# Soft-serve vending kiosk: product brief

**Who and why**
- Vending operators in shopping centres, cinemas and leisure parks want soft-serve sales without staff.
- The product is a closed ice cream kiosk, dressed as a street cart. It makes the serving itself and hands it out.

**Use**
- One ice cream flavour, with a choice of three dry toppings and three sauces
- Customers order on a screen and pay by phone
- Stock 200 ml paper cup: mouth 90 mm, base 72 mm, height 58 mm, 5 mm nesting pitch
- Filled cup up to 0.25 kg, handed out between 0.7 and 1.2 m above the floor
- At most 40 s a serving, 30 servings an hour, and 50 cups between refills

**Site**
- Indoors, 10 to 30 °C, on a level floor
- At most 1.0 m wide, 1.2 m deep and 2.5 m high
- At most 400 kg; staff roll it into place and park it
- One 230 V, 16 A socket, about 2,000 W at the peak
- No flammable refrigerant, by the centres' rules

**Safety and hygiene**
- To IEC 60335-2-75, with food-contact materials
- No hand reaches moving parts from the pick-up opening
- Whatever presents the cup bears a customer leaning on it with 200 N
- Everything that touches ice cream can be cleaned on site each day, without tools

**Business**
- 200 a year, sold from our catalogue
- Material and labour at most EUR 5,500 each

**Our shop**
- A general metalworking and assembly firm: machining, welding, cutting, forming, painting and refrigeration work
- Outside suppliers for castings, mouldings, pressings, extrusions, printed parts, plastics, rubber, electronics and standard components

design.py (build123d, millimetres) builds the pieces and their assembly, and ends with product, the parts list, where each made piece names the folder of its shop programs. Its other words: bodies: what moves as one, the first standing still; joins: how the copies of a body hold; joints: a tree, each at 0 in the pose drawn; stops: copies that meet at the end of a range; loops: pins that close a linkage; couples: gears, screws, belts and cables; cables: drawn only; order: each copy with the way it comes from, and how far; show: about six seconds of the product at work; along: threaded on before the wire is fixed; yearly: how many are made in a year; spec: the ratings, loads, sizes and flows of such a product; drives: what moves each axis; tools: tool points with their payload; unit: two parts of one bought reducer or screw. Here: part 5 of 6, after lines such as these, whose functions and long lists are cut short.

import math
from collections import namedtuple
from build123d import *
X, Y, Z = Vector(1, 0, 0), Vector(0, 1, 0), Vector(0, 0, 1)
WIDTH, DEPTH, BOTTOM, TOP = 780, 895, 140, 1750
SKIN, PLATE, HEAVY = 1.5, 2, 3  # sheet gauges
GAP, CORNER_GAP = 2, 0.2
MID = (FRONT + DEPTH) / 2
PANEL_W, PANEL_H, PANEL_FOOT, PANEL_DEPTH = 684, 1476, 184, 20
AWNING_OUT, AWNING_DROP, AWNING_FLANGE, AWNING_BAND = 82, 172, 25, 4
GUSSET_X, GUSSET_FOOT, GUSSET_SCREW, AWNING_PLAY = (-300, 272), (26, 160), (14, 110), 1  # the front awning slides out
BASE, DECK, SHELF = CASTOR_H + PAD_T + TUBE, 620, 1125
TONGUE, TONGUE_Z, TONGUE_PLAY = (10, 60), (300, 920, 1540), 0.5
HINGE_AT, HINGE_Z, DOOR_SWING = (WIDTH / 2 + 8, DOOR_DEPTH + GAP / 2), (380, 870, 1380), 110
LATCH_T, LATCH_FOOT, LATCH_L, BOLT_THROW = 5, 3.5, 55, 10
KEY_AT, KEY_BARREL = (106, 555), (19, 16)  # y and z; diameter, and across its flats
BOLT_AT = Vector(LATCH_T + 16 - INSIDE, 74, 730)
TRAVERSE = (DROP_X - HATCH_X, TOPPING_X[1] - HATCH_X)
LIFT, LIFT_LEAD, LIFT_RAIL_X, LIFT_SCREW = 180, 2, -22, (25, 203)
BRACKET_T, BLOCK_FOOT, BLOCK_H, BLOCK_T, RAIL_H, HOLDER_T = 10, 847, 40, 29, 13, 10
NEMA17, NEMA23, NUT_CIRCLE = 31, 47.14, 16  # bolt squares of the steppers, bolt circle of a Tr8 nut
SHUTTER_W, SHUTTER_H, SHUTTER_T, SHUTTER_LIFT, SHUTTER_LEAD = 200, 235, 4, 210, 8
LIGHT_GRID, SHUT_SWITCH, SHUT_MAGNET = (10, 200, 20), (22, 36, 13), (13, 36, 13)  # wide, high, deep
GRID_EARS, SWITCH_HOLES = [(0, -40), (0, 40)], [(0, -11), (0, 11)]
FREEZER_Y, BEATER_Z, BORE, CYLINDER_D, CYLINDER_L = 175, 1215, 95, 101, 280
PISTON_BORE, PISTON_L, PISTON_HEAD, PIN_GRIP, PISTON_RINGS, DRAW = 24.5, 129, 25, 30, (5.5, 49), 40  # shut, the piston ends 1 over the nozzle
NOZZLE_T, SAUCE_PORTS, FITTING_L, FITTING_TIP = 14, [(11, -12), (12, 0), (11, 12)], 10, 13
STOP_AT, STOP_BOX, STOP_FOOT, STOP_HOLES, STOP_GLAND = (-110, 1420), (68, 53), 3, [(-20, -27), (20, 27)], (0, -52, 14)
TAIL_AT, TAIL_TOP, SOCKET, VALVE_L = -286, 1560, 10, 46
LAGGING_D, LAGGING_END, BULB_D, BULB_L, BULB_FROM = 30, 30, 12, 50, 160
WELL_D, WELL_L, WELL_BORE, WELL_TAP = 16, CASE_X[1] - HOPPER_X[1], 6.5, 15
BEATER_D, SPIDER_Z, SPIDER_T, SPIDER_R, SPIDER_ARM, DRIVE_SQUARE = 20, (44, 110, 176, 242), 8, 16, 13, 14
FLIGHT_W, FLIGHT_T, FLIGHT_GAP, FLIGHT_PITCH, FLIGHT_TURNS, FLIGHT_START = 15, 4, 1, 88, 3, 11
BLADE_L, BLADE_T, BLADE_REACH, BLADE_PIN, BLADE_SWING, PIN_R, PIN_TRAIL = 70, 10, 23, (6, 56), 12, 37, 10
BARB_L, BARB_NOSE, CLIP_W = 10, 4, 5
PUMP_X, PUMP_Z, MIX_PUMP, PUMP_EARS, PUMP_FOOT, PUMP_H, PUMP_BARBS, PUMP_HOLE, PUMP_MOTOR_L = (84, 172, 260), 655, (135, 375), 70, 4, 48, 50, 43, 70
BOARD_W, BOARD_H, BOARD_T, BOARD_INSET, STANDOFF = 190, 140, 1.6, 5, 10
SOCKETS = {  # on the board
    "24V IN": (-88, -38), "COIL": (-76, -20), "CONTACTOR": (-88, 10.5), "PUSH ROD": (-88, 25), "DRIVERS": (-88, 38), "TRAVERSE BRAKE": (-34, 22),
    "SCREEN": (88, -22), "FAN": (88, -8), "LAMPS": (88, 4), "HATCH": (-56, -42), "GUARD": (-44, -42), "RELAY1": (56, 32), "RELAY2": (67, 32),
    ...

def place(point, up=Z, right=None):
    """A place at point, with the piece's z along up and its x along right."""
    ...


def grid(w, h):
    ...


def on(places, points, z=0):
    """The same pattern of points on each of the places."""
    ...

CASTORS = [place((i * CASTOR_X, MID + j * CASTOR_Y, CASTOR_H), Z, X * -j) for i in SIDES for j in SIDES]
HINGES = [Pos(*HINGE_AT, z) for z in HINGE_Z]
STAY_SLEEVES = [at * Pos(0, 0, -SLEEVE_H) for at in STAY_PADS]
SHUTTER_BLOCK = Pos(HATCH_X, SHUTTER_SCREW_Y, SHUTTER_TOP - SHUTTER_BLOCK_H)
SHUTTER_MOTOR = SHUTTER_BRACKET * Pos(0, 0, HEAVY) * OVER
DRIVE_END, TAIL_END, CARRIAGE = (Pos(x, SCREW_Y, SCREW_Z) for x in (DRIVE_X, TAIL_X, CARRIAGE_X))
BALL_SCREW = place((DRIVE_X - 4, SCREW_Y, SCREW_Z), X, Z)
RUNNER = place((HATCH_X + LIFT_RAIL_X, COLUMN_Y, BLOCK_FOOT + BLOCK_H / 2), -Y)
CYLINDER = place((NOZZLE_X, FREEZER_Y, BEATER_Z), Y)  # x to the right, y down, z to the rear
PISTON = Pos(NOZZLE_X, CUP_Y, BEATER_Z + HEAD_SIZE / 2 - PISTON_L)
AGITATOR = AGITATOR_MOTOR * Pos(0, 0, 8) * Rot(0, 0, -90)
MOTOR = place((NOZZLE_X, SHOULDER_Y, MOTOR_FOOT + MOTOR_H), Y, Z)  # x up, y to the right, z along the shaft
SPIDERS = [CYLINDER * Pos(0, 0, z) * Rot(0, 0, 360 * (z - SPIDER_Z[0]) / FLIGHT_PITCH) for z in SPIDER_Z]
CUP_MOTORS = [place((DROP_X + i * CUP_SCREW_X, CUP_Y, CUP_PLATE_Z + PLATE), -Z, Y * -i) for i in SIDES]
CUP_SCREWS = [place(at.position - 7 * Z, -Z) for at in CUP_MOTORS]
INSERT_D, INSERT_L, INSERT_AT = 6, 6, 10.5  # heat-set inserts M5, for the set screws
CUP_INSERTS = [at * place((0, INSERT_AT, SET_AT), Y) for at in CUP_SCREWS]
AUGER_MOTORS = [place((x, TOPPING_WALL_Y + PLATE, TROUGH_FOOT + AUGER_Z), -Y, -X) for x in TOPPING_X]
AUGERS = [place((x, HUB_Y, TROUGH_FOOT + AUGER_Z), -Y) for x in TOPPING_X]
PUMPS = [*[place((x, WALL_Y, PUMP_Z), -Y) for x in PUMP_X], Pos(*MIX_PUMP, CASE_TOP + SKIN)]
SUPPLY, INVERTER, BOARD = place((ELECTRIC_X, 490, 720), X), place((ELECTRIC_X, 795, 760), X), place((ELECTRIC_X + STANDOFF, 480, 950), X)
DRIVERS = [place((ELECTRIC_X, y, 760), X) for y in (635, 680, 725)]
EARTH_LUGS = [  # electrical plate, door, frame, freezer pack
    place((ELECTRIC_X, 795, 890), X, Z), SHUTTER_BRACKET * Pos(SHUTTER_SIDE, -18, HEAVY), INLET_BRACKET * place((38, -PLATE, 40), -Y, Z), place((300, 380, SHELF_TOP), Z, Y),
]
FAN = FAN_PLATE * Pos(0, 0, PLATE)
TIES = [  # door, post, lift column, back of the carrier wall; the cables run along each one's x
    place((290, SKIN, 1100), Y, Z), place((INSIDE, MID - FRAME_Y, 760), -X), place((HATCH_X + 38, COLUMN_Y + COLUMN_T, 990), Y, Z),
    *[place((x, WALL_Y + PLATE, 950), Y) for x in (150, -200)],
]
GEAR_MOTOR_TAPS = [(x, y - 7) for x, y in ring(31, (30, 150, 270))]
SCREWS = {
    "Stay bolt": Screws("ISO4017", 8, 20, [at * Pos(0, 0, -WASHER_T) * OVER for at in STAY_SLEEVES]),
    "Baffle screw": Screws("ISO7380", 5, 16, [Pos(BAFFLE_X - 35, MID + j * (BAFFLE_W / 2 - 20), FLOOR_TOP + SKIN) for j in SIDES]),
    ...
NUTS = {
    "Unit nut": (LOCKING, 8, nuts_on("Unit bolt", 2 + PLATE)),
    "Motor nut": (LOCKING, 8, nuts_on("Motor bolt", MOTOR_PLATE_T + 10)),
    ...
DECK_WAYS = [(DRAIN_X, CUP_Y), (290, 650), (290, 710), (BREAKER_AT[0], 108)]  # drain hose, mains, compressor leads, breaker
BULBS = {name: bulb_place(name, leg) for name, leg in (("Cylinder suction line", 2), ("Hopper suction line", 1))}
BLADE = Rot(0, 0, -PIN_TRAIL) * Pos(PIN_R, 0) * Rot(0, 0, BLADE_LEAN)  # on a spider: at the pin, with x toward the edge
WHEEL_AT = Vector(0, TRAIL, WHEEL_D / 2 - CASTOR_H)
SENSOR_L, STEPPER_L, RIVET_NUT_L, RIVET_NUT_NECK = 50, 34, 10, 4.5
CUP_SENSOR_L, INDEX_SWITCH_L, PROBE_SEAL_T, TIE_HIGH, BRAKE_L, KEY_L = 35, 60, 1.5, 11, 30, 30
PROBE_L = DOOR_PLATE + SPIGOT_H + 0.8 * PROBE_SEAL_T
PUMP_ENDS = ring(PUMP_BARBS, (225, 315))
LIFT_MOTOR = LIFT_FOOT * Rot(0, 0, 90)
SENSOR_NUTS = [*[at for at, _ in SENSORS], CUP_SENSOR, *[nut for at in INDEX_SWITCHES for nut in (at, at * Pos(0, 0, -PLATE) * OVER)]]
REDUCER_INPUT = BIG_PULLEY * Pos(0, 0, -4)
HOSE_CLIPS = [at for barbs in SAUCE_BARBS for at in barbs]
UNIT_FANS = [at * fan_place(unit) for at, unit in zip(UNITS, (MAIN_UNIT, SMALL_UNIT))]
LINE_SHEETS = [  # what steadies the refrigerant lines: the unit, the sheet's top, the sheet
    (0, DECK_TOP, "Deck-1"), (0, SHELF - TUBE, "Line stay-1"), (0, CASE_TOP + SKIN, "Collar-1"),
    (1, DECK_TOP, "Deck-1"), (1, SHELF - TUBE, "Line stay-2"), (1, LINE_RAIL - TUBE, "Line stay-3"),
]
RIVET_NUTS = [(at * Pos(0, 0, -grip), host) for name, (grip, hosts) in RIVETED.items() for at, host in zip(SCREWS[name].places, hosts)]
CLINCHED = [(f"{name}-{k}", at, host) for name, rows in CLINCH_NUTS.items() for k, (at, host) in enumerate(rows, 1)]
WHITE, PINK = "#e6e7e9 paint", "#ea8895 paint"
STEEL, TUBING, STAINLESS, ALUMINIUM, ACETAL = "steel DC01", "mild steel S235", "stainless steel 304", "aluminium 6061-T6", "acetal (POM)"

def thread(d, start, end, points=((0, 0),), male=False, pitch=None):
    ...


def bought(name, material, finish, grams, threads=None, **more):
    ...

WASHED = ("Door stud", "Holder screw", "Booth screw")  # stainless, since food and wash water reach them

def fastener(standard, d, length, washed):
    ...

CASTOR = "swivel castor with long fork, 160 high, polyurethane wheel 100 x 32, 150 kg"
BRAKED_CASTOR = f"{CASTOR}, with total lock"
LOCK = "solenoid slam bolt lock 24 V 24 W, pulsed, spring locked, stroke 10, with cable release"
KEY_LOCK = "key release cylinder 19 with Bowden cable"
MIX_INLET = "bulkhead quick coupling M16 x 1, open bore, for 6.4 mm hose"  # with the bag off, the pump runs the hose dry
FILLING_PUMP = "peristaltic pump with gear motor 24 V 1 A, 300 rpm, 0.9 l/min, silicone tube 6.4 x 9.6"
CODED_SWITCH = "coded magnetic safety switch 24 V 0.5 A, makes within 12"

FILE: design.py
NEMA23_MOTOR = "stepper motor NEMA 23 x 56, 1.2 N m, 2.8 A, with power-off brake 24 V 4 W, 1.5 N m"
BALL_SET = "ball screw and nut 16 x 10, ends machined"
LIFT_SET = "lead screw stepper motor NEMA 17 x 34, 1.3 A, Tr8 x 2, 272 long"
SHUTTER_SET = "lead screw stepper motor NEMA 17 x 34, 1.3 A, Tr8 x 8, 262 long, with power-off brake 24 V 4 W, 0.5 N m"
RAIL_SET = "profile rail MGN12H, 250 long"
GEAR_MOTOR = "gear motor 37 mm with encoder, 24 V 1 A, 60 rpm, 0.5 N m"
ACTUATOR = "linear actuator 24 V 2 A, 500 N, 15 mm/s, stroke 40, with end switches"
GEARBOX = "planetary reducer 4:1, 60 N m, square output 14"
IEC_MOTOR = "three-phase motor IEC 80 B3, 230 V 750 W, 1400 rpm"
BIG_COOLER = "condensing unit R449A (not flammable), 230 V 3.3 A, 1050 W, with guarded fan motor, drier and overload protector"
SMALL_COOLER = "condensing unit R134a (not flammable), 230 V 0.9 A, 180 W, with guarded fan motor, drier and overload protector"
PUMP = "peristaltic pump with gear motor 24 V 0.5 A, 60 rpm, 3 ml/s, 2 bar, food tube with barbs for 8 mm hose"
AXIAL_FAN = "fan 120 x 25 with brushless motor, 24 V 4 W"
BARREL = thread(8, 0, SENSOR_L, male=True, pitch=1)
PROBE_THREAD = thread(8, 0, 1 - WELL_TAP, male=True, pitch=1)
NEMA17_TAPS = thread(3, 0, -4.5, grid(NEMA17, NEMA17))
BOUGHT = {
    "Castor plate": bought(CASTOR, "steel", "zinc steel", 330),
    "Castor fork": bought(CASTOR, "steel", "zinc steel", 380),
    "Castor wheel": bought(CASTOR, "polyurethane", "black plastic", 230),
    "Braked castor plate": bought(BRAKED_CASTOR, "steel", "zinc steel", 330),
    "Braked castor fork": bought(BRAKED_CASTOR, "steel", "zinc steel", 450),
    "Braked castor wheel": bought(BRAKED_CASTOR, "polyurethane", "black plastic", 230),
    "Stay washer": {"bought": "ISO7089 M8"},
    "Small clinch nut": {"bought": "CLINCH M3"},
    "Clinch nut": {"bought": "CLINCH M4"},
    "Cable tie": bought("self-adhesive tie mount 25 x 25 with cable tie", "PA6", "white plastic", 2),
    "Hinge pin": bought("pin half of a weld-on lift-off flag hinge 16 x 100", TUBING, WHITE, 117),
    "Hinge knuckle": bought("socket half of a weld-on lift-off flag hinge 16 x 100", TUBING, WHITE, 70),
    "Door seal": bought("self-adhesive EPDM V-lip seal 14 x 5, closing force 10 N/m at a gap of 2", "rubber EPDM", "black rubber", 28),
    "Rivet nut": bought("stainless rivet nut M5 with flush head, as set in 2 to 3 mm sheet", STAINLESS, "stainless steel", 1.6, thread(5, -RIVET_NUT_NECK, -RIVET_NUT_L)),
    "Grommet": bought("push-in rubber grommet 30 x 24, for 2 mm sheet", "rubber", "black rubber", 4.2, flexible=True),
    "Roof grommet": bought("push-in rubber grommet 16 x 12, for 1.5 mm sheet", "rubber", "black rubber", 1.1, flexible=True),
    "Lid grommet": bought("push-in silicone grommet 16 x 12, for 1.5 mm sheet", "silicone", "white rubber", 1.1, flexible=True),
    "Hose grommet": bought("push-in rubber grommet 40 x 32, for 3 mm sheet", "rubber", "black rubber", 6, flexible=True),
    "Liquid line grommet": bought("push-in rubber grommet 10 x 6, for 1.5 to 2 mm sheet", "rubber", "black rubber", 0.7, flexible=True),
    "Suction line grommet": bought("push-in rubber grommet 36 x 30, for 1.5 to 2 mm sheet", "rubber", "black rubber", 4, flexible=True),
    "Shim": bought("laminated peel shim 22 x 22 x 3, hole 5.5", "aluminium", "aluminium", 3.7),
    "Earth lug": bought("bare ring terminal 2.5 mm2, M4, with toothed lock washer", "copper", "tin", 1.4),
    "Circlip": bought("shaft circlip DIN 471 10 x 1, groove 9.6 x 1.1", "spring steel", "blackened steel", 0.4, flexible=True),
    "Latch": bought(LOCK, "steel", "zinc steel", 260),
    "Latch bolt": bought(LOCK, "steel", "steel", 22),
    "Key release": bought(KEY_LOCK, "brass", "chrome", 70, thread(KEY_BARREL[0], 0, -KEY_L, male=True, pitch=1)),
    "Key release nut": bought(KEY_LOCK, "brass", "chrome", 4, thread(KEY_BARREL[0], 0, 4, pitch=1)),
    "Hatch switch": bought(CODED_SWITCH, "PBT-GF30", "red plastic", 20),
    "Head switch": bought(CODED_SWITCH, "PBT-GF30", "red plastic", 20),
    "Head magnet": bought("coded magnet 12 x 8 in a sealed stainless cup", STAINLESS, "stainless steel", 6),
    "Hatch magnet": bought("coded actuator magnet 13 x 36, with two M4 inserts", "PBT-GF30", "red plastic", 15, thread(4, 0, SHUT_MAGNET[2], SWITCH_HOLES)),
    "Light grid": bought("light grid sensor strip 24 V, 200 long, beams every 10; one sends, one receives", "aluminium", "black paint", 70),
    "Shutter edge": bought("self-adhesive hollow P-profile 10, 184 long", "rubber EPDM", "black rubber", 15),

    "Door switch": bought("interlock door switch 24 V 3 A, travel 8, plunger pulls out for service", "PA6", "black plastic", 20),
    "Mains inlet": bought("appliance inlet IEC 60320 C20, 250 V 16 A", "PA6", "black plastic", 20),
    "Touch screen": bought("22 inch open-frame touch screen computer with modem, 24 V 45 W", "glass", "#1b1a20 plastic", 5600, thread(4, 0, 7.5, grid(100, 100))),
    "Lamp string": bought("LED string on a flexible ribbon, 24 V 5 W", "PC", "#fff3e6 plastic", 40),
    "Stop button": bought("emergency stop button in an IP65 box 68 x 68 x 53, two break contacts 250 V 10 A", "PC", "red plastic", 190),
    "Buffer": bought("rubber buffer 10 x 12 with stud M4, 90 Shore A", "rubber NBR", "black rubber", 3, thread(4, 0, -8, male=True)),
    "Buffer ring": bought("rubber stop ring 15.5 x 26 x 17, 90 Shore A", "rubber NBR", "black rubber", 7),
    "Drive bearing outer": {"bought": "BEARING 6001"},
    "Drive bearing inner": {"bought": "BEARING 6001"},
    "Tail bearing outer": {"bought": "BEARING 6000"},
    "Tail bearing inner": {"bought": "BEARING 6000"},
    "Ball screw": bought(BALL_SET, "steel C45", "steel", 880, thread(12, -16, -26, male=True, pitch=1)),
    "Ball nut": bought(BALL_SET, "bearing steel 100Cr6", "steel", 241),
    "Shaft nut": bought("bearing lock nut M12 x 1", "steel C45", "blackened steel", 16, thread(12, 0, 9, pitch=1)),
    "Coupling": bought("clamp coupling 25 x 30, bores 8 and 10", "aluminium", "aluminium", 32),
    "Traverse motor": bought(NEMA23_MOTOR, "steel", "black paint", 1030),
    "Traverse rotor": bought(NEMA23_MOTOR, "steel", "steel", 13),
    "Ball bush": bought("linear ball bush LM16LUU", "bearing steel 100Cr6", "steel", 145),
    "Lift bush": bought("sintered bush 8 x 12 x 10", "sintered bronze", "bronze", 4),
    "Lift rail": bought(RAIL_SET, "bearing steel 100Cr6", "steel", 160),
    "Runner": bought(RAIL_SET, "bearing steel 100Cr6", "steel", 54, thread(3, RAIL_H, RAIL_H - 3.5, grid(20, 20))),
    "Lift motor": bought(LIFT_SET, "steel", "black paint", 214, NEMA17_TAPS),
    "Lift spindle": bought(LIFT_SET, STAINLESS, "steel", 95),
    "Lift nut": bought(LIFT_SET, "brass", "brass", 14),
    "Shutter motor": bought(SHUTTER_SET, "steel", "black paint", 400, NEMA17_TAPS),
    "Shutter spindle": bought(SHUTTER_SET, STAINLESS, "steel", 92),
    "Shutter nut": bought(SHUTTER_SET, "brass", "brass", 14),
    "Home switch": bought("inductive proximity switch M8 x 1, 24 V, non-flush, 4 mm on all metals", "brass", "nickel", 15, BARREL),
    "Cup sensor": bought("diffuse photoelectric sensor M8 x 1, 24 V, range 100", "brass", "nickel", 11, thread(8, 0, CUP_SENSOR_L, male=True, pitch=1)),
    "Cylinder probe": bought("NTC temperature probe M8 x 1, flush, with long stem, knurled head and a plug in its lead", STAINLESS, "stainless steel", 50, thread(8, 0, PROBE_L, male=True, pitch=1)),
    "Probe seal": bought("flat silicone washer 8 x 14 x 1.5", "silicone", "white rubber", 0.2),
    "Hopper probe": bought("NTC temperature probe M8 x 1, flush tip", STAINLESS, "stainless steel", 20, PROBE_THREAD),
    "Level probe": bought("conductive level sensor M8 x 1, 24 V, flush tip", STAINLESS, "stainless steel", 20, PROBE_THREAD),
    "Probe ring": {"bought": "ORING 4x1.5", "material": "silicone"},
    "Insert": {"bought": f"INSERT M5x{INSERT_L}"},
    "Index switch": bought("inductive proximity switch M8 x 1 x 60, 24 V, 3 mm", "brass", "nickel", 18, thread(8, 0, INDEX_SWITCH_L, male=True, pitch=1)),
    "Sensor nut": {"bought": "ISO4035 M8x1"},
    "Cup": bought("paper cup 200 ml", "card", "white plastic", 7, prop=True),
    "Foam": bought("two-part polyurethane resin, poured, foams to 40 kg/m3", "polyurethane resin foam", "#e8dca8 plastic", 1000),
    "Shaft seal": bought("slip-on bell seal for beater shafts 20 x 46 x 18, fitted 16, food-grade FKM", "rubber FKM", "black rubber", 22),
    "Drip pan": bought("tub 120 x 80 x 30", "PP", "white plastic", 28),
    "Lid pad": bought("self-adhesive closed-cell silicone foam sheet 13, food grade, washable skin, cut to size", "foam", "white rubber", 190),
    "Cylinder lagging": bought("slit closed-cell foam pipe insulation 12 x 9 with sealing band and bulb sleeve, 1.7 m", "foam", "black rubber", 66),
    "Hopper lagging": bought("slit closed-cell foam pipe insulation 12 x 9 with sealing band and bulb sleeve, 2.1 m", "foam", "black rubber", 81),
    **{f"{half} valve shell": bought(f"{half.lower()} half of a self-adhesive closed-cell foam jacket for expansion valves", "foam", "black rubber", 4) for half in ("Front", "Rear")},
    "Feed plug ring": {"bought": "ORING 15.5x2", "material": "silicone"},
    "Piston ring": {"bought": "ORING 20x2.65", "material": "silicone"},
    "Cylinder condensing unit": bought(BIG_COOLER, "steel", "black paint", 24600),
    "Cylinder condenser fan": bought(BIG_COOLER, "aluminium", "aluminium", 400),
    "Hopper condensing unit": bought(SMALL_COOLER, "steel", "black paint", 10800),
    "Hopper condenser fan": bought(SMALL_COOLER, "aluminium", "aluminium", 200),
    "Expansion valve": bought("thermostatic expansion valve, solder ends 6 and 10", "brass", "brass", 150),
    "Valve bulb": bought("the expansion valve's phial 12 x 50 on its capillary", "copper", "copper", 22),
    "Bulb strap": bought("copper band clip 10 x 0.5 for the phial", "copper", "copper", 3, flexible=True),
    "Reducer": bought(GEARBOX, "steel", "grey paint", 3700),
    "Reducer output": bought(GEARBOX, "steel C45", "steel", 170),
    "Reducer input": bought(GEARBOX, "steel C45", "steel", 360),
    "Belt": bought("cogged V-belt AX 1280, ISO 4184", "rubber", "black rubber", 135),
    "Beater motor": bought(IEC_MOTOR, "aluminium", "#3c5a8a paint", 9300),
    "Beater rotor": bought(IEC_MOTOR, "steel C45", "steel", 205),
    "Beater sleeve": bought("food-grade plain bearing 12 x 16 x 14", "PTFE", "white plastic", 2),
    "Agitator bush": bought("food-grade flanged plain bearing 12 x 16 x 14, runs dry", "PTFE", "white plastic", 3),
    "Hand nut": bought("star knob 32 with through thread M8", STAINLESS, "stainless steel", 60, thread(8, 0, 22)),
    "Sauce fitting": bought("hose fitting M6 for 8 mm hose, bore 4, with non-return valve", STAINLESS, "stainless steel", 5, thread(6, 0, -FITTING_L, male=True)),
    "Hose clip": bought("stepless one-ear hose clip 9.6 to 11.3, 5 wide", STAINLESS, "stainless steel", 1),
    "Push rod": bought(ACTUATOR, "aluminium", "aluminium", 620),
    "Push rod ram": bought(ACTUATOR, STAINLESS, "stainless steel", 80),
    "Gear motor": bought(GEAR_MOTOR, "steel", "zinc steel", 175, thread(3, 0, -4, GEAR_MOTOR_TAPS)),
    "Gear motor shaft": bought(GEAR_MOTOR, "steel", "steel", 7),
    "Pump": bought(PUMP, "PA6", "#3a78c2 plastic", 400),
    "Pump rotor": bought(PUMP, ACETAL, "white plastic", 22),
    "Mix pump": bought(FILLING_PUMP, "PA6", "#3a78c2 plastic", 440),
    "Mix pump rotor": bought(FILLING_PUMP, ACETAL, "white plastic", 22),
    "Mix coupling": bought(MIX_INLET, ACETAL, "white plastic", 14, thread(16, 0, 12, male=True, pitch=1)),
    "Mix coupling nut": bought(MIX_INLET, ACETAL, "white plastic", 1, thread(16, 0, 5, pitch=1)),
    "Sauce bottle": bought("squeeze bottle 500 ml with vented dip-tube cap", "HDPE", "white plastic", 45),
    "Waste tank": bought("canister 10 l", "HDPE", "white plastic", 420),
    "Power supply": bought("enclosed power supply 230 V to 24 V 14.6 A, 350 W", "aluminium", "aluminium", 760, thread(4, 0, 4.5, grid(150, 50))),
    "Inverter": bought("frequency inverter 230 V 750 W, with safe torque off", "ABS V0", "dark grey plastic", 900),
    "Stepper driver": bought("stepper driver 24 V, 0.5 to 4.2 A", "aluminium", "black paint", 230),
    "DIN rail": bought("DIN rail 35 x 7.5, 240 long", "steel", "zinc steel", 80),
    "Breaker": bought("residual-current circuit breaker 230 V 16 A 30 mA, with overload trip, in an IP65 box with a flap", "PC", "light grey plastic", 380),
    "Contactor": bought("contactor 4-pole 18 A with mirror contact, coil 24 V, clips on DIN rail", "PA6", "dark grey plastic", 480),
    "Compressor relay": bought("power relay 230 V 20 A, coil 24 V, clips on DIN rail", "PA6", "light grey plastic", 90),
    "Terminal block": bought("row of ten terminals 2.5 mm2, four of them earth, clips on DIN rail", "PA6", "grey plastic", 90),
    "Standoff": bought("hexagon standoff M3 x 10, male and female", "brass", "brass", 2, thread(3, 0, -6.5) + thread(3, -STANDOFF, -STANDOFF - 6, male=True)),
    "Cabinet fan": bought(AXIAL_FAN, "PBT-GF30", "black plastic", 110),
    "Cabinet fan rotor": bought(AXIAL_FAN, "PBT-GF30", "black plastic", 45),
    "Fan guard": bought("wire finger guard 120", "steel", "zinc steel", 40),
    **{name: fastener(*row[:3], name in WASHED) for name, row in SCREWS.items()},
    **{name: {"bought": f"{standard} M{d}"} for name, (standard, d, _) in NUTS.items()},
}


def copies(name, *numbers):
    """The names of a piece's copies: those numbered, or all of a set of screws or nuts."""
    count = len(SCREWS[name].places if name in SCREWS else NUTS[name][2] if name in NUTS else [name])
    return [f"{name}-{k}" for k in numbers or range(1, count + 1)]


def all_of(*names):
    return [copy for name in names for copy in copies(name)]


def xyz(at):
    return [round(v, 3) for v in (at.position if isinstance(at, Location) else Vector(at))]


def axis_of(at):
    return Plane(at).z_dir


FOUR, CIRCUITS = (1, 2, 3, 4), ("Cylinder", "Hopper")
CASTOR_PARTS = [[f"{kind} {part}-{k}" for part in ("plate", "fork", "wheel")] for kind in ("Castor", "Braked castor") for k in (1, 2)]
PUMP_PARTS = [*[[f"Pump-{k}", f"Pump rotor-{k}"] for k in (1, 2, 3)], ["Mix pump-1", "Mix pump rotor-1"]]
BODIES = {
    "frame": ["Post-1"],
    "door": [*all_of("Front door", "Hatch reveal", "Hatch sill", "Keeper", "Flower screw", "Touch screen", "Screen screw", "Screen box", "Box stud", "Box nut",
                     "Guide stud", "Guide nut", "Shutter bracket", "Shutter motor", "Shutter motor screw", "Hatch switch", "Hatch switch screw", "Light grid screw"),
             *copies("Light grid", 1, 2), *copies("Door rib", 1, 2), *copies("Apron stiffener", 1, 2), *copies("Hinge knuckle", 1, 2, 3), *copies("Flower", 1, 2),
             *copies("Shutter guide", 1, 2), "Buffer-3", "Home switch-3", "Sensor nut-3", "Earth lug-2", "Earth screw-2", "Foot rib-1", "Cable tie-1",
             "Stay pad-1", "Stay sleeve-1", "Stay washer-1", "Stay bolt-1", *[nut for nut, _, host in CLINCHED if host == "Shutter bracket-1"]],
    "stay": ["Door stay-1"],
    "shutter": all_of("Shutter", "Shutter block", "Shutter screw", "Shutter nut", "Shutter nut screw", "Shutter edge", "Hatch magnet", "Magnet screw"),
    "shutter spindle": ["Shutter spindle-1"],
    "bolt": ["Latch bolt-1"],
    "carriage": [*all_of("Carriage", "Ball nut", "Ball nut screw", "Lift column", "Column screw", "Lift foot", "Lift foot screw", "Lift head", "Lift head screw",
                         "Lift bush", "Lift rail", "Rail screw", "Lift motor", "Lift motor screw", "Booth", "Booth screw"),
                 *copies("Ball bush", 1, 2), *copies("Buffer", 1, 2), "Home switch-2", "Sensor nut-2", "Cup sensor-1", "Sensor nut-4", "Cable tie-3"],
    "ball screw": [*all_of("Ball screw", "Tail bearing inner", "Circlip", "Shaft nut", "Coupling", "Traverse rotor"), *copies("Drive bearing inner", 1, 2)],
    "lift": all_of("Runner", "Lift block", "Runner screw", "Lift nut", "Lift nut screw", "Cup holder", "Holder screw", "Cup"),
    "lift spindle": ["Lift spindle-1"],
    "beater": [*all_of("Beater shaft", "Beater flight", "Seal collar", "Shaft seal", "Reducer output"), *copies("Beater spider", *FOUR), *copies("Blade pin", *FOUR)],
    **{f"blade {k}": [f"Scraper blade-{k}"] for k in FOUR},
    "agitator": ["Agitator hub-1", "Agitator shaft-1", "Paddle hub-1", "Paddle-1", "Gear motor shaft-6", "Agitator set screw-1"],
    "reducer input": ["Reducer input-1", "Reducer pulley-1", "Pulley set screw-1"],
    "beater rotor": ["Beater rotor-1", "Motor pulley-1", "Pulley set screw-2"],
    "piston": [*all_of("Piston", "Push rod ram", "Piston pin"), *copies("Piston ring", 1, 2)],
    "left cup screw": ["Left cup screw-1", "Gear motor shaft-1", "Insert-1", "Cup set screw-1"],
    "right cup screw": ["Right cup screw-1", "Gear motor shaft-2", "Insert-2", "Cup set screw-2"],
    **{f"auger {k}": [f"Auger-{k}", f"Auger hub-{k}", f"Gear motor shaft-{k + 2}", f"Auger set screw-{k}"] for k in (1, 2, 3)},
    **{f"pump {k}": parts[1:] for k, parts in enumerate(PUMP_PARTS, 1)},
    "cabinet fan": ["Cabinet fan rotor-1"],
    "cylinder fan": ["Cylinder condenser fan-1"],
    "hopper fan": ["Hopper condenser fan-1"],
    **{f"castor {k}": [fork] for k, (_, fork, _) in enumerate(CASTOR_PARTS, 1)},
    **{f"wheel {k}": [wheel] for k, (_, _, wheel) in enumerate(CASTOR_PARTS, 1)},
}


def joined(kind, piece, *others):
    return [[other, piece, kind] for other in others]


JOINS = [
    *[join for k in FOUR for join in joined("weld", f"Castor pad-{k}", f"Post-{k}", f"Side rail-{(k + 1) // 2}")],
    *[join for k in range(1, 9) for join in joined("weld", f"Side rail-{k}", *copies("Post", *((1, 2) if k % 2 else (3, 4))))],
    *[join for k in range(1, 8) for join in joined("weld", f"Cross rail-{k}", *copies("Post", *((2, 4) if k < 5 else (1, 3))))],
    *joined("weld", "Cross rail-8", *copies("Side rail", 1, 2)),
    *joined("weld", "Cross rail-13", *copies("Post", 2, 4)),
    *[[f"Line stay-{k}", f"Cross rail-{rail}", "weld"] for k, rail in enumerate((10, 3, 13), 1)],
    *[join for k in (9, 10) for join in joined("weld", f"Cross rail-{k}", *copies("Side rail", 5, 6))],
    *[join for k in (11, 12) for join in joined("weld", f"Cross rail-{k}", *copies("Side rail", 3, 4))],
    *joined("weld", "Floor-1", *copies("Side rail", 1, 2), *copies("Cross rail", 1, 5, 8), "Tank fence-1", "Inlet bracket-1"),
    *joined("weld", "Deck-1", *copies("Side rail", 3, 4), *copies("Cross rail", 2, 6, 11, 12), "Breaker bracket-1", *copies("Panel lug", 1, 2)),
    ["Stay pad-2", "Cross rail-5", "weld"],
    *[[f"Panel lug-{k}", f"Side rail-{k + 2}", "weld"] for k in (3, 4)],
    *joined("weld", "Side wall-1", "Post-1", "Post-2"),
    *joined("weld", "Right side wall-1", "Post-3", "Post-4", *copies("Hinge pin", 1, 2, 3)),
    *joined("weld", "Header-1", *copies("Header tab", 1, 2)),
    *[[f"Rivet nut-{k}", host, "crimp"] for k, (_, host) in enumerate(RIVET_NUTS, 1)],
    *[[nut, host, "press"] for nut, _, host in CLINCHED],
    *[[f"Cable tie-{k}", host, "glue"] for k, host in enumerate(("Front door-1", "Post-3", "Lift column-1", "Carrier wall-1", "Carrier wall-1"), 1)],
    ["Latch plate-1", "Post-1", "weld"],
    ["Fan plate-1", "Side rail-7", "weld"],
    *[[f"Door seal-{k}", wall, "glue"] for k, wall in enumerate(("Side wall-1", "Right side wall-1"), 1)],
    *[[f"Panel rib-{k}", f"Side panel-{(k + 1) // 2}", "weld"] for k in FOUR],
    *[[f"Panel boss-{k}", f"Panel rib-{k}", "weld"] for k in FOUR],
    *[[f"Panel tongue-{k}", f"Side panel-{(k + 2) // 3}", "weld"] for k in range(1, 7)],
    *joined("weld", "Front door-1", *copies("Guide stud"), *copies("Apron stiffener", 1, 2), "Foot rib-1"),
    ["Stay pad-1", "Foot rib-1", "weld"],
    *joined("snap", "Deck-1", *copies("Grommet", *FOUR)),
    *joined("snap", "Carrier wall-1", *copies("Grommet", 5, 6, 7)),
    *[[f"{line} line grommet-{k}", sheet, "snap"] for line in ("Liquid", "Suction") for k, (_, _, sheet) in enumerate(LINE_SHEETS, 1)],
    ["Hose grommet-1", "Shelf-1", "snap"],
    ["Roof grommet-1", "Top cover-1", "snap"],
    *joined("weld", "Front door-1", *copies("Door rib", 1, 2), *copies("Hinge knuckle", 1, 2, 3), *all_of("Hatch reveal", "Hatch sill", "Keeper", "Shutter bracket")),
    *joined("weld", "Screen box-1", *copies("Box stud")),
    ["Shutter edge-1", "Shutter-1", "glue"],
    *[[f"Side awning-{k}", f"Roof bearer-{k}", "weld"] for k in (1, 2)],
    *joined("weld", "Roof-1", *copies("Side awning", 1, 2), "Front gable-1", "Rear gable-1"),
    *joined("weld", "End awning-1", *copies("Awning gusset", 1, 2)),
    ["Rear gable-1", "End awning-2", "weld"],
    *joined("glue", "Lamp string-1", "Sign board-1", "Sign rim-1"),
    *joined("press", "Guide shaft-2", *copies("Buffer ring", 1, 2)),
    *joined("press", "Drive end-1", *copies("Drive bearing outer", 1, 2)),
    *joined("press", "Ball screw-1", *copies("Drive bearing inner", 1, 2), "Tail bearing inner-1"),
    ["Tail bearing outer-1", "Tail end-1", "press"],
    *joined("clamp", "Coupling-1", "Ball screw-1", "Traverse rotor-1"),
    ["Circlip-1", "Ball screw-1", "snap"],
    *joined("glue", "Carriage-1", *copies("Ball bush", 1, 2)),  # retaining compound
    ["Lift bush-1", "Lift head-1", "press"],
    ["Cup-1", "Cup holder-1", "rests"],
    *[[f"Insert-{k}", f"{side} cup screw-1", "press"] for k, side in enumerate(("Left", "Right"), 1)],  # hot
    *joined("weld", "Shelf-1", "Freezer wall-1", "Foam case-1", "Topping wall-1", "Topping stand-1", "Kerb-1", "Booth ceiling-1", "Standpipe-1"),
    *joined("weld", "Topping stand-1", "Topping wall-1", "Straight spout-1", *copies("Slanted spout", 1, 2)),
    *joined("weld", "Freezer wall-1", "Foam case-1", "Front flange-1", "Collar-1", "Cup plate-1", "Tube stay-1", *copies("Push rod ear", 1, 2)),
    *joined("weld", "Cylinder-1", "Front flange-1", "Rear flange-1", "Neck-1"),
    *joined("weld", "Hopper-1", "Neck-1", "Collar-1", "Standpipe-1", *copies("Probe well", 1, 2, 3)),
    *joined("weld", "Foam case-1", "Collar-1", "Kerb-1"),
    *joined("weld", "Cup tube-1", "Cup plate-1", "Tube stay-1"),
    ["Foam-1", "Foam case-1", "glue"],
    ["Cylinder coil-1", "Cylinder-1", "solder"],
    ["Hopper coil-1", "Hopper-1", "solder"],
    # The ends of the refrigerant tubes are silver-brazed by torch, not soft-soldered
    *joined("solder", "Cylinder coil-1", "Expansion valve-1", "Cylinder suction line-1"),
    *joined("solder", "Hopper coil-1", "Expansion valve-2", "Hopper suction line-1"),
    *joined("solder", "Cylinder liquid line-1", "Expansion valve-1", "Cylinder condensing unit-1"),
    *joined("solder", "Hopper liquid line-1", "Expansion valve-2", "Hopper condensing unit-1"),
    ["Cylinder suction line-1", "Cylinder condensing unit-1", "solder"],
    ["Hopper suction line-1", "Hopper condensing unit-1", "solder"],
    *[join for k, circuit in enumerate(CIRCUITS, 1) for join in joined("clamp", f"Bulb strap-{k}", f"Valve bulb-{k}", f"{circuit} suction line-1")],
    *[[f"{circuit} lagging-1", f"{circuit} suction line-1", "glue"] for circuit in CIRCUITS],
    *[[f"{half} valve shell-{k}", f"Expansion valve-{k}", "glue"] for half in ("Front", "Rear") for k in (1, 2)],
    ["Shaft seal-1", "Beater shaft-1", "press"],
    ["Weep tube-1", "Rear flange-1", "glue"],  # retaining compound
    ["Drip pan-1", "Deck-1", "rests"],
    ["Agitator shaft-1", "Agitator hub-1", "weld"],
    ["Agitator bush-1", "Standpipe-1", "press"],
    ["Paddle-1", "Paddle hub-1", "weld"],
    ["Paddle-1", "Agitator shaft-1", "rests"],
    ["Lid pad-1", "Hopper lid-1", "glue"],
    ["Lid grommet-1", "Hopper lid-1", "snap"],
    ["Lid pad-1", "Hopper-1", "rests"],
    ["Feed plug-1", "Hopper-1", "rests"],
    ["Feed tube-1", "Feed plug-1", "weld"],
    *joined("weld", "Beater shaft-1", *copies("Beater spider", *FOUR), "Seal collar-1"),
    *[join for k in FOUR for join in joined("weld", f"Beater spider-{k}", "Beater flight-1", f"Blade pin-{k}")],
    *[["Piston pin-1", eye, "snap"] for eye in ("Piston-1", "Push rod ram-1")],
    *joined("press", "Dispensing door-1", "Beater sleeve-1", "Head magnet-1"),
    *[[f"Auger-{k}", f"Auger hub-{k}", "weld"] for k in (1, 2, 3)],
    *[[f"Bin-{k}", f"Trough-{k}", "rests"] for k in (1, 2, 3)],
    *[[f"Bin lid-{k}", f"Bin-{k}", "rests"] for k in (1, 2, 3)],
    *[[f"Sauce bottle-{k}", "Deck-1", "rests"] for k in (1, 2, 3)],
    *joined("snap", "Sauce rack-1", *copies("Sauce bottle", 1, 2, 3)),
    *joined("rests", "Drip tray-1", *copies("Tray stand", 1, 2)),
    *joined("weld", "Drip tray-1", "Drain stub-1", *copies("Tray end", 1, 2)),
    ["Waste tank-1", "Floor-1", "rests"],
    *joined("snap", "DIN rail-1", "Terminal block-1", *copies("Contactor", 1, 2), *copies("Compressor relay", 1, 2)),
]


def joint(name, kind, parent, at, way=None, moves=None, **more):
    return {"name": name, "type": kind, "on": parent, "moves": moves or name, "at": xyz(at), "axis": xyz(way or axis_of(at)), **more}


JOINTS = [
    joint("traverse", "slide", "frame", CARRIAGE, X, "carriage", range=list(TRAVERSE)),
    joint("ball screw", "hinge", "frame", BALL_SCREW),
    joint("lift", "slide", "carriage", RUNNER, Z, range=[0, LIFT]),
    joint("lift spindle", "hinge", "carriage", LIFT_MOTOR),
    joint("left cup screw", "hinge", "frame", CUP_SCREWS[0]),
    joint("right cup screw", "hinge", "frame", CUP_SCREWS[1]),
    joint("beater", "hinge", "frame", CYLINDER),
    *[joint(f"blade {k}", "hinge", "beater", at * BLADE, range=[0, BLADE_SWING], slack=True) for k, at in enumerate(SPIDERS, 1)],
    joint("reducer input", "hinge", "frame", REDUCER_INPUT),
    joint("beater rotor", "hinge", "frame", MOTOR),
    joint("agitator", "hinge", "frame", AGITATOR),
    joint("draw", "slide", "frame", PISTON, Z, "piston", range=[0, DRAW]),
    *[joint(f"auger {k}", "hinge", "frame", at) for k, at in enumerate(AUGERS, 1)],
    *[joint(f"pump {k}", "hinge", "frame", at) for k, at in enumerate(PUMPS, 1)],
    joint("bolt", "slide", "frame", BOLT_AT, Z, range=[0, BOLT_THROW]),
    joint("door", "hinge", "frame", HINGES[1], range=[0, DOOR_SWING], after={"bolt": BOLT_THROW}, holds_by=["Latch bolt-1", "Keeper-1"]),
    joint("stay", "hinge", "door", STAY_SLEEVES[0]),
    joint("shutter", "slide", "door", SHUTTER_BLOCK, Z, range=[0, SHUTTER_LIFT]),
    joint("shutter spindle", "hinge", "door", SHUTTER_MOTOR, Z),
    joint("cabinet fan", "hinge", "frame", FAN),
    joint("cylinder fan", "hinge", "frame", UNIT_FANS[0]),
    joint("hopper fan", "hinge", "frame", UNIT_FANS[1]),
    *[joint(f"castor {k}", "hinge", "frame", at) for k, at in enumerate(CASTORS, 1)],
    *[joint(f"wheel {k}", "hinge", f"castor {k}", at * place(WHEEL_AT, X)) for k, at in enumerate(CASTORS, 1)],
]


def drive(name, fixed, moving, rated, peak, speed, **more):
    return {"joint": name, "by": [fixed, moving], "rated": rated, "peak": peak, "speed": speed, **more}


DRIVES = [
    drive("traverse", "Traverse motor-1", "Traverse rotor-1", 220, 600, 200, brake=True),
    drive("lift", "Lift motor-1", "Lift spindle-1", 60, 120, 30),
    drive("shutter", "Shutter motor-1", "Shutter spindle-1", 30, 45, 100, brake=True),  # its driver is set to 0.55 A
    drive("beater", "Beater motor-1", "Beater rotor-1", 36, 55, 1060),
    drive("draw", "Push rod-1", "Push rod ram-1", 500, 500, 15),
    drive("bolt", "Latch-1", "Latch bolt-1", 20, 30, 100),
    *[drive(name, f"Gear motor-{k}", f"Gear motor shaft-{k}", 0.5, 0.55, 360)  # their bridges limit at 1.14 A
      for k, name in enumerate(("left cup screw", "right cup screw", "auger 1", "auger 2", "auger 3", "agitator"), 1)],
    *[drive(f"pump {k}", *PUMP_PARTS[k - 1], 0.6, 1.2, 360) for k in (1, 2, 3)],
    drive("pump 4", *PUMP_PARTS[3], 0.35, 0.7, 1800),
    drive("cabinet fan", "Cabinet fan-1", "Cabinet fan rotor-1", 0.01, 0.015, 12000),
    drive("cylinder fan", "Cylinder condensing unit-1", "Cylinder condenser fan-1", 0.12, 0.2, 7800),
    drive("hopper fan", "Hopper condensing unit-1", "Hopper condenser fan-1", 0.04, 0.06, 7800),
]


def put(names, way=None, travel=None, **more):
    names = [names] if isinstance(names, str) else list(names)
    return {"put": names, **({"from": xyz(way), "travel": travel} if way else {}), **more}


def fasten(name, *numbers, travel=None, then=None):
    """The steps that drive a set of screws or nuts, each along its own axis; then lists further moves on the way out."""
    places, length = (SCREWS[name].places, SCREWS[name].length + 2) if name in SCREWS else (NUTS[name][2], 18)
    ways = {f"{name}-{k}": axis_of(places[k - 1]) for k in numbers or range(1, len(places) + 1)}
    if then:
        return [put(copy, path=[xyz(way * (travel or length)), *map(xyz, then)]) for copy, way in ways.items()]
    return [put(copy, way, travel or length) for copy, way in ways.items()]


def studs(name):
    """Weld studs come from the side that they point to."""
    return [put(step["put"], -Vector(step["from"]), 10) for step in fasten(name)]


def rivet(*hosts):
    """Sets the rivet nuts of the pieces named."""
    return [put(f"Rivet nut-{k}", axis_of(at), RIVET_NUT_L + 2) for k, (at, host) in enumerate(RIVET_NUTS, 1) if host.startswith(hosts)]


def with_nuts(host):
    """A sheet, and the clinch nuts that are pressed into it."""
    return [put(host), *[put(nut, axis_of(at), 4) for nut, at, sheet in CLINCHED if sheet == host]]


def sensor(copy, nut):
    way = axis_of(SENSOR_NUTS[nut - 1])
    return [put(copy, way, 40), put(f"Sensor nut-{nut}", way, 42)]


def probe(copy, k):
    """It is screwed into its well with the O-ring on its tip."""
    return group(f"probe {k}", [put(copy), put(f"Probe ring-{k}", -X, 6)], X, WELL_L + 5)


def group(name, steps, way=None, travel=None, **more):
    return [{"group": name, "steps": steps}, put(f"@{name}", way, travel, **more)]


def side_panel(k, way):
    """It goes up under the awning, is hooked in at the rear, and swings shut."""
    steps = [put(f"Side panel-{k}"), put(copies("Panel rib", 2 * k - 1, 2 * k), -way, 25), put(copies("Panel boss", 2 * k - 1, 2 * k), -way, 20),
             put(copies("Panel tongue", 3 * k - 2, 3 * k - 1, 3 * k), Y, 10)]
    swing = {"at": xyz(way * (WIDTH / 2 - SKIN) + Y * (MID + PANEL_W / 2 + GAP)), "axis": xyz(Z), "angle": 2 * way.X}
    return group(f"side panel {k}", steps, turn=swing, path=[xyz(-TONGUE[0] * Y), xyz(way * (PANEL_DEPTH + GAP)), [0, 0, -70], xyz(way * 80)])


FRAME_STEPS = [
    put("Post-1"), put("Side rail-1", Y, 20), put("Post-2", Y, 20), put(copies("Cross rail", 1, 5, 8), X, 20), put("Side rail-2", X, 20),
    put(copies("Post", 3, 4), X, 50), put(copies("Castor pad", *FOUR), -Z, 20), put("Floor-1", Z, TOP - BASE + 10), put("Tank fence-1", Z, 20),
    *group("inlet bracket", with_nuts("Inlet bracket-1"), Z, 20), put("Stay pad-2", -Z, 20),
    put(copies("Side rail", 3, 4), Z, 50), put(copies("Cross rail", 2, 6, 11, 12), Z, 50), put("Deck-1", Z, TOP - DECK + 10),
    put(copies("Side rail", 5, 6), Z, 50), put(copies("Cross rail", 3, 9, 10, 13), Z, 50), put(copies("Line stay", 1, 2, 3), -Z, 10),
    *group("breaker bracket", with_nuts("Breaker bracket-1"), Z, 20), put(copies("Panel lug", 1, 2), Z, 20), put(copies("Panel lug", 3, 4), -Z, 20),
    put(copies("Side rail", 7, 8), Z, 50), put(copies("Cross rail", 4, 7), Z, 50), put("Latch plate-1", X, 20), *group("fan plate", with_nuts("Fan plate-1"), X, 20),
    put("Side wall-1", -X, 50), put("Right side wall-1", X, 50), put(copies("Hinge pin", 1, 2, 3), X, 20),
    *[put(parts, -Z, 30) for parts in CASTOR_PARTS], *fasten("Castor bolt"),
    *rivet("Floor", "Deck", "Cross rail", "Side rail", "Post"), put(copies("Grommet", *FOUR), Z, 10), put("Key release-1", X, KEY_L + 5), put("Key release nut-1", -X, KEY_L + 5),
    put("Mains inlet-1", Y, 30), *fasten("Inlet screw"), put("Earth lug-3", path=[[0, -10, 0], [0, 0, 100]]), *fasten("Earth screw", 3, travel=30, then=[100 * Z]),
]
TRAVERSE_STEPS = [  # the tail bearing is pressed on while the ball screw's bare drive end stands on the anvil; the motor follows
    put("Drive end-1"), *[put([f"Drive bearing outer-{k}", f"Drive bearing inner-{k}"], -X, 20) for k in (1, 2)],
    put(["Ball screw-1", "Ball nut-1"], X, 50), put("Shaft nut-1", -X, 30), put(copies("Guide shaft", 1, 2), X, 20), put("Buffer ring-1", X, 600),
    *group("carriage", [put("Carriage-1"), put(copies("Ball bush", 1, 2), X, 75)], X, 250), *fasten("Ball nut screw"), put("Buffer ring-2", X, 40),
    put("Tail end-1", X, 30), put(["Tail bearing outer-1", "Tail bearing inner-1"], X, 20), put("Circlip-1", X, 10), *sensor("Home switch-1", 1),
    put("Motor lantern-1", -X, 50), put("Coupling-1", -X, 45), put(["Traverse motor-1", "Traverse rotor-1"], -X, 25), *fasten("Traverse motor screw"),
]
LIFT_STEPS = [
    put("Lift column-1"), put("Lift foot-1", -Y, 20), *fasten("Lift foot screw"), put("Lift rail-1", -Y, 20), *fasten("Rail screw"),
    put(["Lift motor-1", "Lift spindle-1"], -Z, 280), *fasten("Lift motor screw"), put("Buffer-1", Z, 12), *sensor("Home switch-2", 2),
    *sensor("Cup sensor-1", 4), put("Cable tie-3", Y, 10),
    *group("lift block", [put("Lift block-1"), put("Runner-1", Y, 20), *fasten("Runner screw"), put("Lift nut-1", Z, 15), *fasten("Lift nut screw"),
                          put("Cup holder-1", Z, 10), *fasten("Holder screw")], Z, 270),
    *group("lift head", [put("Lift head-1"), put("Lift bush-1", Z, 12), put("Buffer-2", -Z, 12)], Z, 30), *fasten("Lift head screw"),
    put("Booth-1", Z, 300), *fasten("Booth screw"),
]
PACK_STEPS = [
    put("Front flange-1"), put("Cylinder-1", Y, 20), put("Cylinder coil-1", Y, 300), put("Rear flange-1", Y, 20), put("Neck-1", Z, 20),
    *group("hopper", [put("Hopper-1"), put(copies("Probe well", 1, 2, 3), X, 10), put("Standpipe-1", -Z, 185), put("Hopper coil-1", -Z, 450)], Z, 210),
    *group("freezer wall", with_nuts("Freezer wall-1"), -Y, 20), *group("shelf", with_nuts("Shelf-1"), -Z, 20),
    put("Foam case-1", Y, 310), *group("collar", with_nuts("Collar-1"), Z, 60),
    put(["Topping wall-1", "Kerb-1"], Z, 20), *group("topping stand", [put("Topping stand-1"), put(["Straight spout-1", *copies("Slanted spout", 1, 2)], -Z, 10)], Z, 90),
    put([*copies("Push rod ear", 1, 2), "Cup plate-1"], -Y, 20), put("Cup tube-1", Z, 30), put("Tube stay-1", Z, 80), put("Booth ceiling-1", -Z, 20),
    put("Foam-1", in_place="poured"), *rivet("Topping stand"), put("Hose grommet-1", Z, 10), put("Earth lug-4", Z, 10), *fasten("Earth screw", 4),
    put("Mix coupling-1", -Z, 30), put("Mix coupling nut-1", Z, 30), put("Agitator bush-1", Z, 20),
    *[step for k, copy in enumerate(("Hopper probe-1", *copies("Level probe", 1, 2)), 1) for step in probe(copy, k)],
    put(["Head switch-1", "Stop button-1"], -Y, 20), *fasten("Head switch screw"), *fasten("Stop button screw", travel=STOP_BOX[1] + 12),
]
BEATER_STEPS = [
    put("Beater shaft-1"), put("Seal collar-1", Y, 80), *[put(f"Beater spider-{k}", -Y, SPIDER_Z[k - 1] + 20) for k in FOUR[::-1]],
    *[put(f"Blade pin-{k}", -Y, 35) for k in FOUR], put("Beater flight-1", -Y, CYLINDER_L + 10, lead=FLIGHT_PITCH, at=xyz(CYLINDER)),
    *[put(f"Scraper blade-{k}", -Plane(at * BLADE).y_dir, 30) for k, at in enumerate(SPIDERS, 1)], put("Shaft seal-1", Y, 80),
]
AGITATOR_STEPS = [
    *group("agitator shaft", [put("Agitator hub-1"), put("Agitator shaft-1", Z, 10)], path=[[0, 0, -450], [0, 600, 0]]),
    *group("agitator drive", [put("Agitator bracket-1"), put(["Gear motor-6", "Gear motor shaft-6"], -Z, 30), *fasten("Agitator motor screw")], path=[[0, 0, -50], [0, 600, 0]]),
    *fasten("Agitator bracket screw", travel=60), *fasten("Agitator set screw", travel=40, then=[-50 * Z]),
]
DISPENSER_STEPS = [
    put("Dispensing door-1"), put("Beater sleeve-1", Y, 20), put("Head magnet-1", Z, 10), put("Star nozzle-1", -Z, 10), *fasten("Nozzle screw"), put(copies("Sauce fitting", 1, 2, 3), X, 15),
    put("Probe seal-1", -Y, 10), put("Cylinder probe-1", -Y, 40),
    *group("piston", [put("Piston-1"), put("Piston ring-2", -Z, 55), put("Piston ring-1", -Z, 10)], Z, 135),
    put(["Push rod-1", "Push rod ram-1"], Z, 25), *fasten("Piston pin"),
]
ELECTRIC_STEPS = [
    *with_nuts("Electrical plate-1"), put(["Power supply-1", "Inverter-1", "DIN rail-1", *copies("Stepper driver", 1, 2, 3), *copies("Standoff", *FOUR, 5, 6, 7)], X, 10),
    *fasten("Supply screw"), *fasten("Inverter screw"), *fasten("Driver screw"), *fasten("DIN rail screw"),
    put("Controller board-1", X, 10), *fasten("Board screw"), put("Earth lug-1", X, 10), *fasten("Earth screw", 1),
]
DOOR_STEPS = [
    put("Front door-1"), put("Door rib-1", -Z, 660), put("Door rib-2", Z, 10), put(copies("Apron stiffener", 1, 2), Y, 20), put("Foot rib-1", -Z, 130),
    put("Stay pad-1", -Z, 120), put("Hatch sill-1", Y, 20), put("Hatch reveal-1", Y, 40), put("Keeper-1", path=[[25, 0, 0], [0, 45, 0]]),
    *group("shutter bracket", with_nuts("Shutter bracket-1"), Y, 20), put(copies("Hinge knuckle", 1, 2, 3), X, 20), *studs("Guide stud"),
    *group("shutter", [put("Shutter-1"), put("Shutter block-1", Y, 10), *fasten("Shutter screw"), put("Shutter nut-1", -Z, 15), *fasten("Shutter nut screw"),
                       put(["Shutter edge-1", "Hatch magnet-1"], Y, 15), *fasten("Magnet screw"), put("Shutter guide-1", -X, 15), put("Shutter guide-2", X, 15)], Y, 50),
    *fasten("Guide nut"), put(["Hatch switch-1", *copies("Light grid", 1, 2)], Y, 25), *fasten("Hatch switch screw"), *fasten("Light grid screw"),
    put(["Shutter motor-1", "Shutter spindle-1"], path=[[0, 0, 45], [0, 60, 0]]), *fasten("Shutter motor screw", travel=20), put("Buffer-3", -Z, 12), *sensor("Home switch-3", 3),
    put("Earth lug-2", Z, 10), *fasten("Earth screw", 2), put("Cable tie-1", Y, 10),
    put(["Touch screen-1", *copies("Flower", 1, 2)], -Y, 10), *fasten("Screen screw"), *fasten("Flower screw"),
    *group("screen box", [put("Screen box-1"), *studs("Box stud")], -Y, 50), *fasten("Box nut"),
]
ROOF_STEPS = [
    put("Roof-1"), put(["Front gable-1", "Rear gable-1"], -Z, 20), put(copies("Side awning", 1, 2), -Z, 10), put("End awning-2", Y, 30),
    put(copies("Roof bearer", 1, 2), -Z, 20), *rivet("Roof bearer"),
    put("Rainbow-1", -Y, 20), put("Sign board-1", -Y, 10), *fasten("Sign screw", travel=60), put("Lamp string-1", -Y, 10), put("Sign rim-1", -Y, 10),
]
PAST_THE_CUPS = [[0, 0, 150], [175, 50, 0], [0, 0, 350], [0, -75, 0], [0, 0, 250], [0, 75, 0]]
ORDER = [
    *FRAME_STEPS,
    *group("air baffle", with_nuts("Air baffle-1"), path=[[25, 0, 0], [0, -900, 0]]), *fasten("Baffle screw", 1, travel=60, then=[150 * Y]),
    *fasten("Baffle screw", 2, travel=60, then=[-150 * Y]), put("Air divider-1", -X, 170), *fasten("Divider screw"),
    put(["Cylinder condensing unit-1", "Cylinder condenser fan-1"], -Y, 600), put(["Hopper condensing unit-1", "Hopper condenser fan-1"], Y, 400),
    *fasten("Unit bolt"), *fasten("Unit nut"),
    *group("carrier", [*with_nuts("Carrier wall-1"), put(copies("Grommet", 5, 6, 7), -Y, 10), *group("traverse", TRAVERSE_STEPS, -Y, 20), *fasten("Traverse screw")], X, 800),
    *fasten("Wall foot screw"), put(copies("Shim", 1, 2), -Y, 40), *fasten("Wall head screw"), put(copies("Cable tie", 4, 5), Y, 10),
    *[put(parts, -Y, PUMP_MOTOR_L + 5) for parts in PUMP_PARTS[:3]], *fasten("Sauce pump screw"),
    *group("lift", LIFT_STEPS, -Y, 300), *fasten("Column screw"),
    put(["Sauce rack-1", *copies("Tray stand", 1, 2)], Z, 10), *fasten("Rack screw"), *fasten("Stand screw"), put("Breaker-1", -Y, 20), *fasten("Breaker screw"),
    *group("drip tray", [put("Drip tray-1"), put("Tray end-1", -X, 10), put("Tray end-2", X, 10), put("Drain stub-1", -Z, 10)], -Y, 180),
    put(copies("Sauce bottle", 1, 2, 3), -Y, 160), put("Drip pan-1", -Y, 270),
    *group("freezer pack", PACK_STEPS, path=[[0, 0, 20], [0, 900, 0]]), *fasten("Shelf screw"), put("Weep tube-1", path=[[0, 0, -100], [0, 450, 0]]),
    *AGITATOR_STEPS, put("Reducer bracket-1", Y, 20), *fasten("Bracket screw"), *fasten("Bracket nut", travel=60),
    put(all_of("Reducer", "Reducer output", "Reducer input"), Y, 20), *fasten("Reducer screw"),
    *fasten("Jack screw", travel=110), *fasten("Jack foot nut", travel=75), *fasten("Jack lower nut", travel=50),
    *group("beater motor", [put("Motor plate-1"), put(["Beater motor-1", "Beater rotor-1"], Z, 10), *fasten("Motor bolt"), *fasten("Motor nut")],
           path=[[0, 0, 40], [0, 600, 0]]),
    *fasten("Jack upper nut", travel=35), put(["Reducer pulley-1", "Motor pulley-1"], Y, 45), *fasten("Pulley set screw"),
    put("Belt-1", in_place="wound"),  # it is endless, and is laid over the pulleys with the motor raised on its jacks

    put([f"{line} line grommet-{k + 1}" for line in ("Liquid", "Suction") for k in range(len(LINE_SHEETS))], Z, 10), put(copies("Expansion valve", 1, 2), Z, 15),
    *[put(f"{circuit} suction line-1", Z, 1250) for circuit in CIRCUITS], *[put(f"{circuit} liquid line-1", Z, 1250) for circuit in CIRCUITS[::-1]],
    # The valves are brazed under a wet rag, and their bulbs are strapped on when all joints are cold.
    *[step for k, at in enumerate(BULBS.values(), 1) for step in (put(f"Valve bulb-{k}", -Plane(at).x_dir, 20), put(f"Bulb strap-{k}", in_place="wound"))],
    put(copies("Front valve shell", 1, 2), -Y, 18), put(copies("Rear valve shell", 1, 2), Y, 18),
    *[put(f"{circuit} lagging-1", in_place="opened") for circuit in CIRCUITS],  # it is slit, and is closed round the line after the leak test
    *group("electrics", ELECTRIC_STEPS, Y, 550), *fasten("Plate screw", then=[-25 * X]), put("Shim-3", -Y, 40), *fasten("Plate head screw"),
    *[put(copy, X, 10) for copy in ("Terminal block-1", *copies("Contactor", 1, 2), *copies("Compressor relay", 1, 2))],
    put(["Cabinet fan-1", "Cabinet fan rotor-1"], X, 10), put("Fan guard-1", X, 10), *fasten("Fan screw"),
    *[put([f"Gear motor-{k}", f"Gear motor shaft-{k}"], -axis_of(at), 30) for k, at in enumerate(CUP_MOTORS + AUGER_MOTORS, 1)],
    *fasten("Cup motor screw", travel=35), *fasten("Auger motor screw"),
    *[step for k, (side, at) in enumerate(zip(("Left", "Right"), CUP_INSERTS), 1)
      for step in group(f"cup screw {k}", [put(f"{side} cup screw-1"), put(f"Insert-{k}", axis_of(at), INSERT_L + 2)], path=[[0, 0, -40], [0, -150, 0]])],
    *fasten("Cup set screw"),
    put(copies("Sensor nut", 6, 8), path=[[0, 10, 0], [0, 0, -40], [0, -100, 0]]), put(copies("Index switch", 1, 2), -Y, INDEX_SWITCH_L), put(copies("Sensor nut", 5, 7), -Y, 15),
    *[step for k in (1, 2, 3) for step in group(f"auger {k}", [put(f"Auger hub-{k}"), put(f"Auger-{k}", -Y, 25)], -Y, 20)], *fasten("Auger set screw"),
    put(copies("Trough", 1, 2, 3), -Y, 185), *fasten("Trough screw"), put(copies("Bin", 1, 2, 3), Z, 25), put(copies("Bin lid", 1, 2, 3), Z, 10),
    put(PUMP_PARTS[3], Z, 80), *fasten("Mix pump screw"),
    *group("feed plug", [put("Feed plug-1"), put("Feed tube-1", Z, 10), put("Feed plug ring-1", -Z, 15)], Z, 250),
    *group("paddle", [put("Paddle-1"), put("Paddle hub-1", -Z, 15)], Z, 215),
    *group("beater", BEATER_STEPS, -Y, 340), *fasten("Door stud"), put("Door gasket-1", -Y, 50),
    *group("dispenser", DISPENSER_STEPS, -Y, 80), put(copies("Hand nut", *FOUR), -Y, 25), *fasten("Push rod pin"), *fasten("Push rod nut"),
    *[put(f"Hose clip-{k}", axis_of(at), BARB_L + 2) for k, at in enumerate(HOSE_CLIPS, 1) if k % 4 != 1],
    put(copies("Hose clip", 1, 5, 9), path=[[0, BARB_L + 2, 0], [45, 0, 0]]),
    put("Waste tank-1", -Y, 400), put("Cup-1", Z, 50), put("Door switch-1", X, 10), *fasten("Switch screw"),
    *side_panel(1, -X), *side_panel(2, X), *fasten("Panel screw", 1, then=[50 * Z, 60 * X]), *fasten("Panel screw", 2, 3, 4, travel=60),
    put("Cable tie-2", -X, 10), put(copies("Door seal", 1, 2), -Y, 10),
    *group("hopper lid", [put("Hopper lid-1"), put("Lid grommet-1", Z, 10), put("Lid pad-1", -Z, 25)], path=[[0, 0, 25], [0, -470, 0]]),
    *group("header", [put("Header-1"), put(copies("Header tab", 1, 2), Y, 10)], -Y, 100), *fasten("Header screw"),
    *group("door", DOOR_STEPS, Z, 50, turn={"at": xyz(HINGES[0]), "axis": xyz(Z), "angle": DOOR_SWING - 10}),
    put("Door stay-1", -Z, 10), put(copies("Stay sleeve", 1, 2), -Z, 10), put(copies("Stay washer", 1, 2), -Z, 10), *fasten("Stay bolt"),
    put(["Latch-1", "Latch bolt-1"], path=[[0, 0, 15], [25, 0, 0], *PAST_THE_CUPS]), *fasten("Latch screw", travel=40, then=PAST_THE_CUPS),
    put("Top cover-1", Z, 10), put("Roof grommet-1", Z, 10), *fasten("Cover screw"), *group("roof", ROOF_STEPS, Z, 200),
    *fasten("Roof screw", 1, 3, travel=170), *fasten("Roof screw", 2, 4, travel=60, then=[680 * Y, -110 * Z]),
    *group("front awning", [put("End awning-1"), put(copies("Awning gusset", 1, 2), Y, 30), *rivet("Awning gusset")], -Y, GUSSET_FOOT[1] + AWNING_OUT),
    *fasten("Awning screw", 1, travel=165, then=[160 * X, 480 * Y, -60 * Z]), *fasten("Awning screw", 2, travel=60, then=[640 * Y, -110 * Z]),
    put("Rear panel-1", path=[[0, 30, 0], [0, 0, -120]]), *fasten("Rear screw"),
]


def cable(d, *points, finish="black rubber"):
    """A cable or hose through points. A name among the points is the body that carries those after it."""
    body, way = "frame", []
    for point in points:
        if isinstance(point, str):
            body = point
        else:
            way.append((body, Vector(point)))
    spots = [p for _, p in way]
    legs = [(b - a).normalized() for a, b in zip(spots, spots[1:])]
    return {"d": d, "finish": finish, "through": [[body, xyz(p), xyz((a + b).normalized())] for (body, p), a, b in zip(way, legs[:1] + legs, legs + legs[-1:])]}


def hose(d, *points):
    return cable(d, *points, finish="white rubber")


def barb(tip):
    """The end of a hose that is pushed over a barb, and the points on its way off."""
    return [(tip * Pos(0, 0, z)).position for z in (-BARB_L, 0, 17)]


def capillary(valve, bulb, *points):
    ends = [(valve * Pos(x, 0, VALVE_L / 2)).position for x in (-23, -32)], [(bulb * Pos(x, 0, z)).position for x, z in ((-36, -6), (-18, -6), (-BULB_D, 0))]
    return cable(2, *ends[0], *points, *ends[1], finish="copper")


def down_the_deck(way):
    x, y = DECK_WAYS[way]
    return [(x + 24, y, 880), (x + 24, y, 720), (x + 4, y, 650), (x, y, 600)]


def lead(socket):
    """The end of a cable in a socket of the board, and a point on its way to the loom."""
    high = 14 if socket in ("24V IN", "CONTACTOR", "DRIVERS", "PUSH ROD") else 7  # screw terminal or plug
    return [(BOARD * Pos(*SOCKETS[socket], z)).position for z in (BOARD_T + high, 36)]


def lug(k):
    return [(EARTH_LUGS[k] * Pos(x, 0, 2.2)).position for x in (14, 30)]


def tie(k, way=1):
    return [(TIES[k] * Pos(way * x, 0, TIE_HIGH)).position for x in (-14, 14)]


TO_WALL = [(282, 372, 950), (250, 335, 950), *tie(3, -1)]
TO_LEFT = [*TO_WALL, *tie(4, -1), (-325, 344, 950), (-368, 344, 950), (-379, 298, 950), (-372, 240, 940), (-360, 190, 860)]
TO_LIFT = [  # through the wall, and in a hanging loop of 380 to the lift column
    *TO_WALL, (90, 322, 975), (50, 334, 1030), (40, 312, 1040), (40, 286, 1040), (45, 272, 1000), (50, 282, 900),
    "carriage", (100, 284, 850), (160, 282, 880), (175, 256, 935), *tie(2), (190, 250, 1035), (207, 250, 1000),
]
TO_RIGHT = [(295, 372, 990), (368, 350, 990), (379, 298, 990), (372, 240, 990)]
UPWARD = [(285, 400, 1010), (262, 352, 1015), (205, 345, 1020), (182, 400, 1035), (203, 485, 1058), (208, 505, 1150)]  # round the plate, and up behind its drip roof
TO_HEAD = [*UPWARD, (205, 455, 1280), (115, 340, 1320), (100, 270, 1320), (100, 150, 1320)]
TO_CUPS = [*TO_HEAD, (60, 80, 1320), (-40, 60, 1320)]
TO_TOP = [*UPWARD, (225, 545, 1480), (200, 580, 1585)]
TO_PROBES = [*UPWARD, (205, 455, 1280), (160, 370, 1335)]
TO_DOOR = [  # round the post, under the booth's way, and in a loop of 400 inside the door
    *TO_RIGHT, (365, 170, 900), (350, 125, 790), (324, 96, 760), *tie(1, -1), (314, 30, 748), (292, 22, 755),
    "door", (288, 18, 960), *tie(0), (280, 22, 1220),
]
TO_BREAKER = [(225, 560, 555), (205, 300, 560), (100, 135, 560), (-80, 116, 558)]
TO_TRAVERSE = [(285, 400, 860), (245, 340, 860), (180, 325, 860), (-250, 330, 860), (-318, 345, 740), (-320, 322, 684), (-320, 290, 680), (-335, 268, 695)]
DRIVER_Y = [at.position.Y for at in DRIVERS]
MIX_BARBS = on(PUMPS[3:], PUMP_ENDS, PUMP_H)
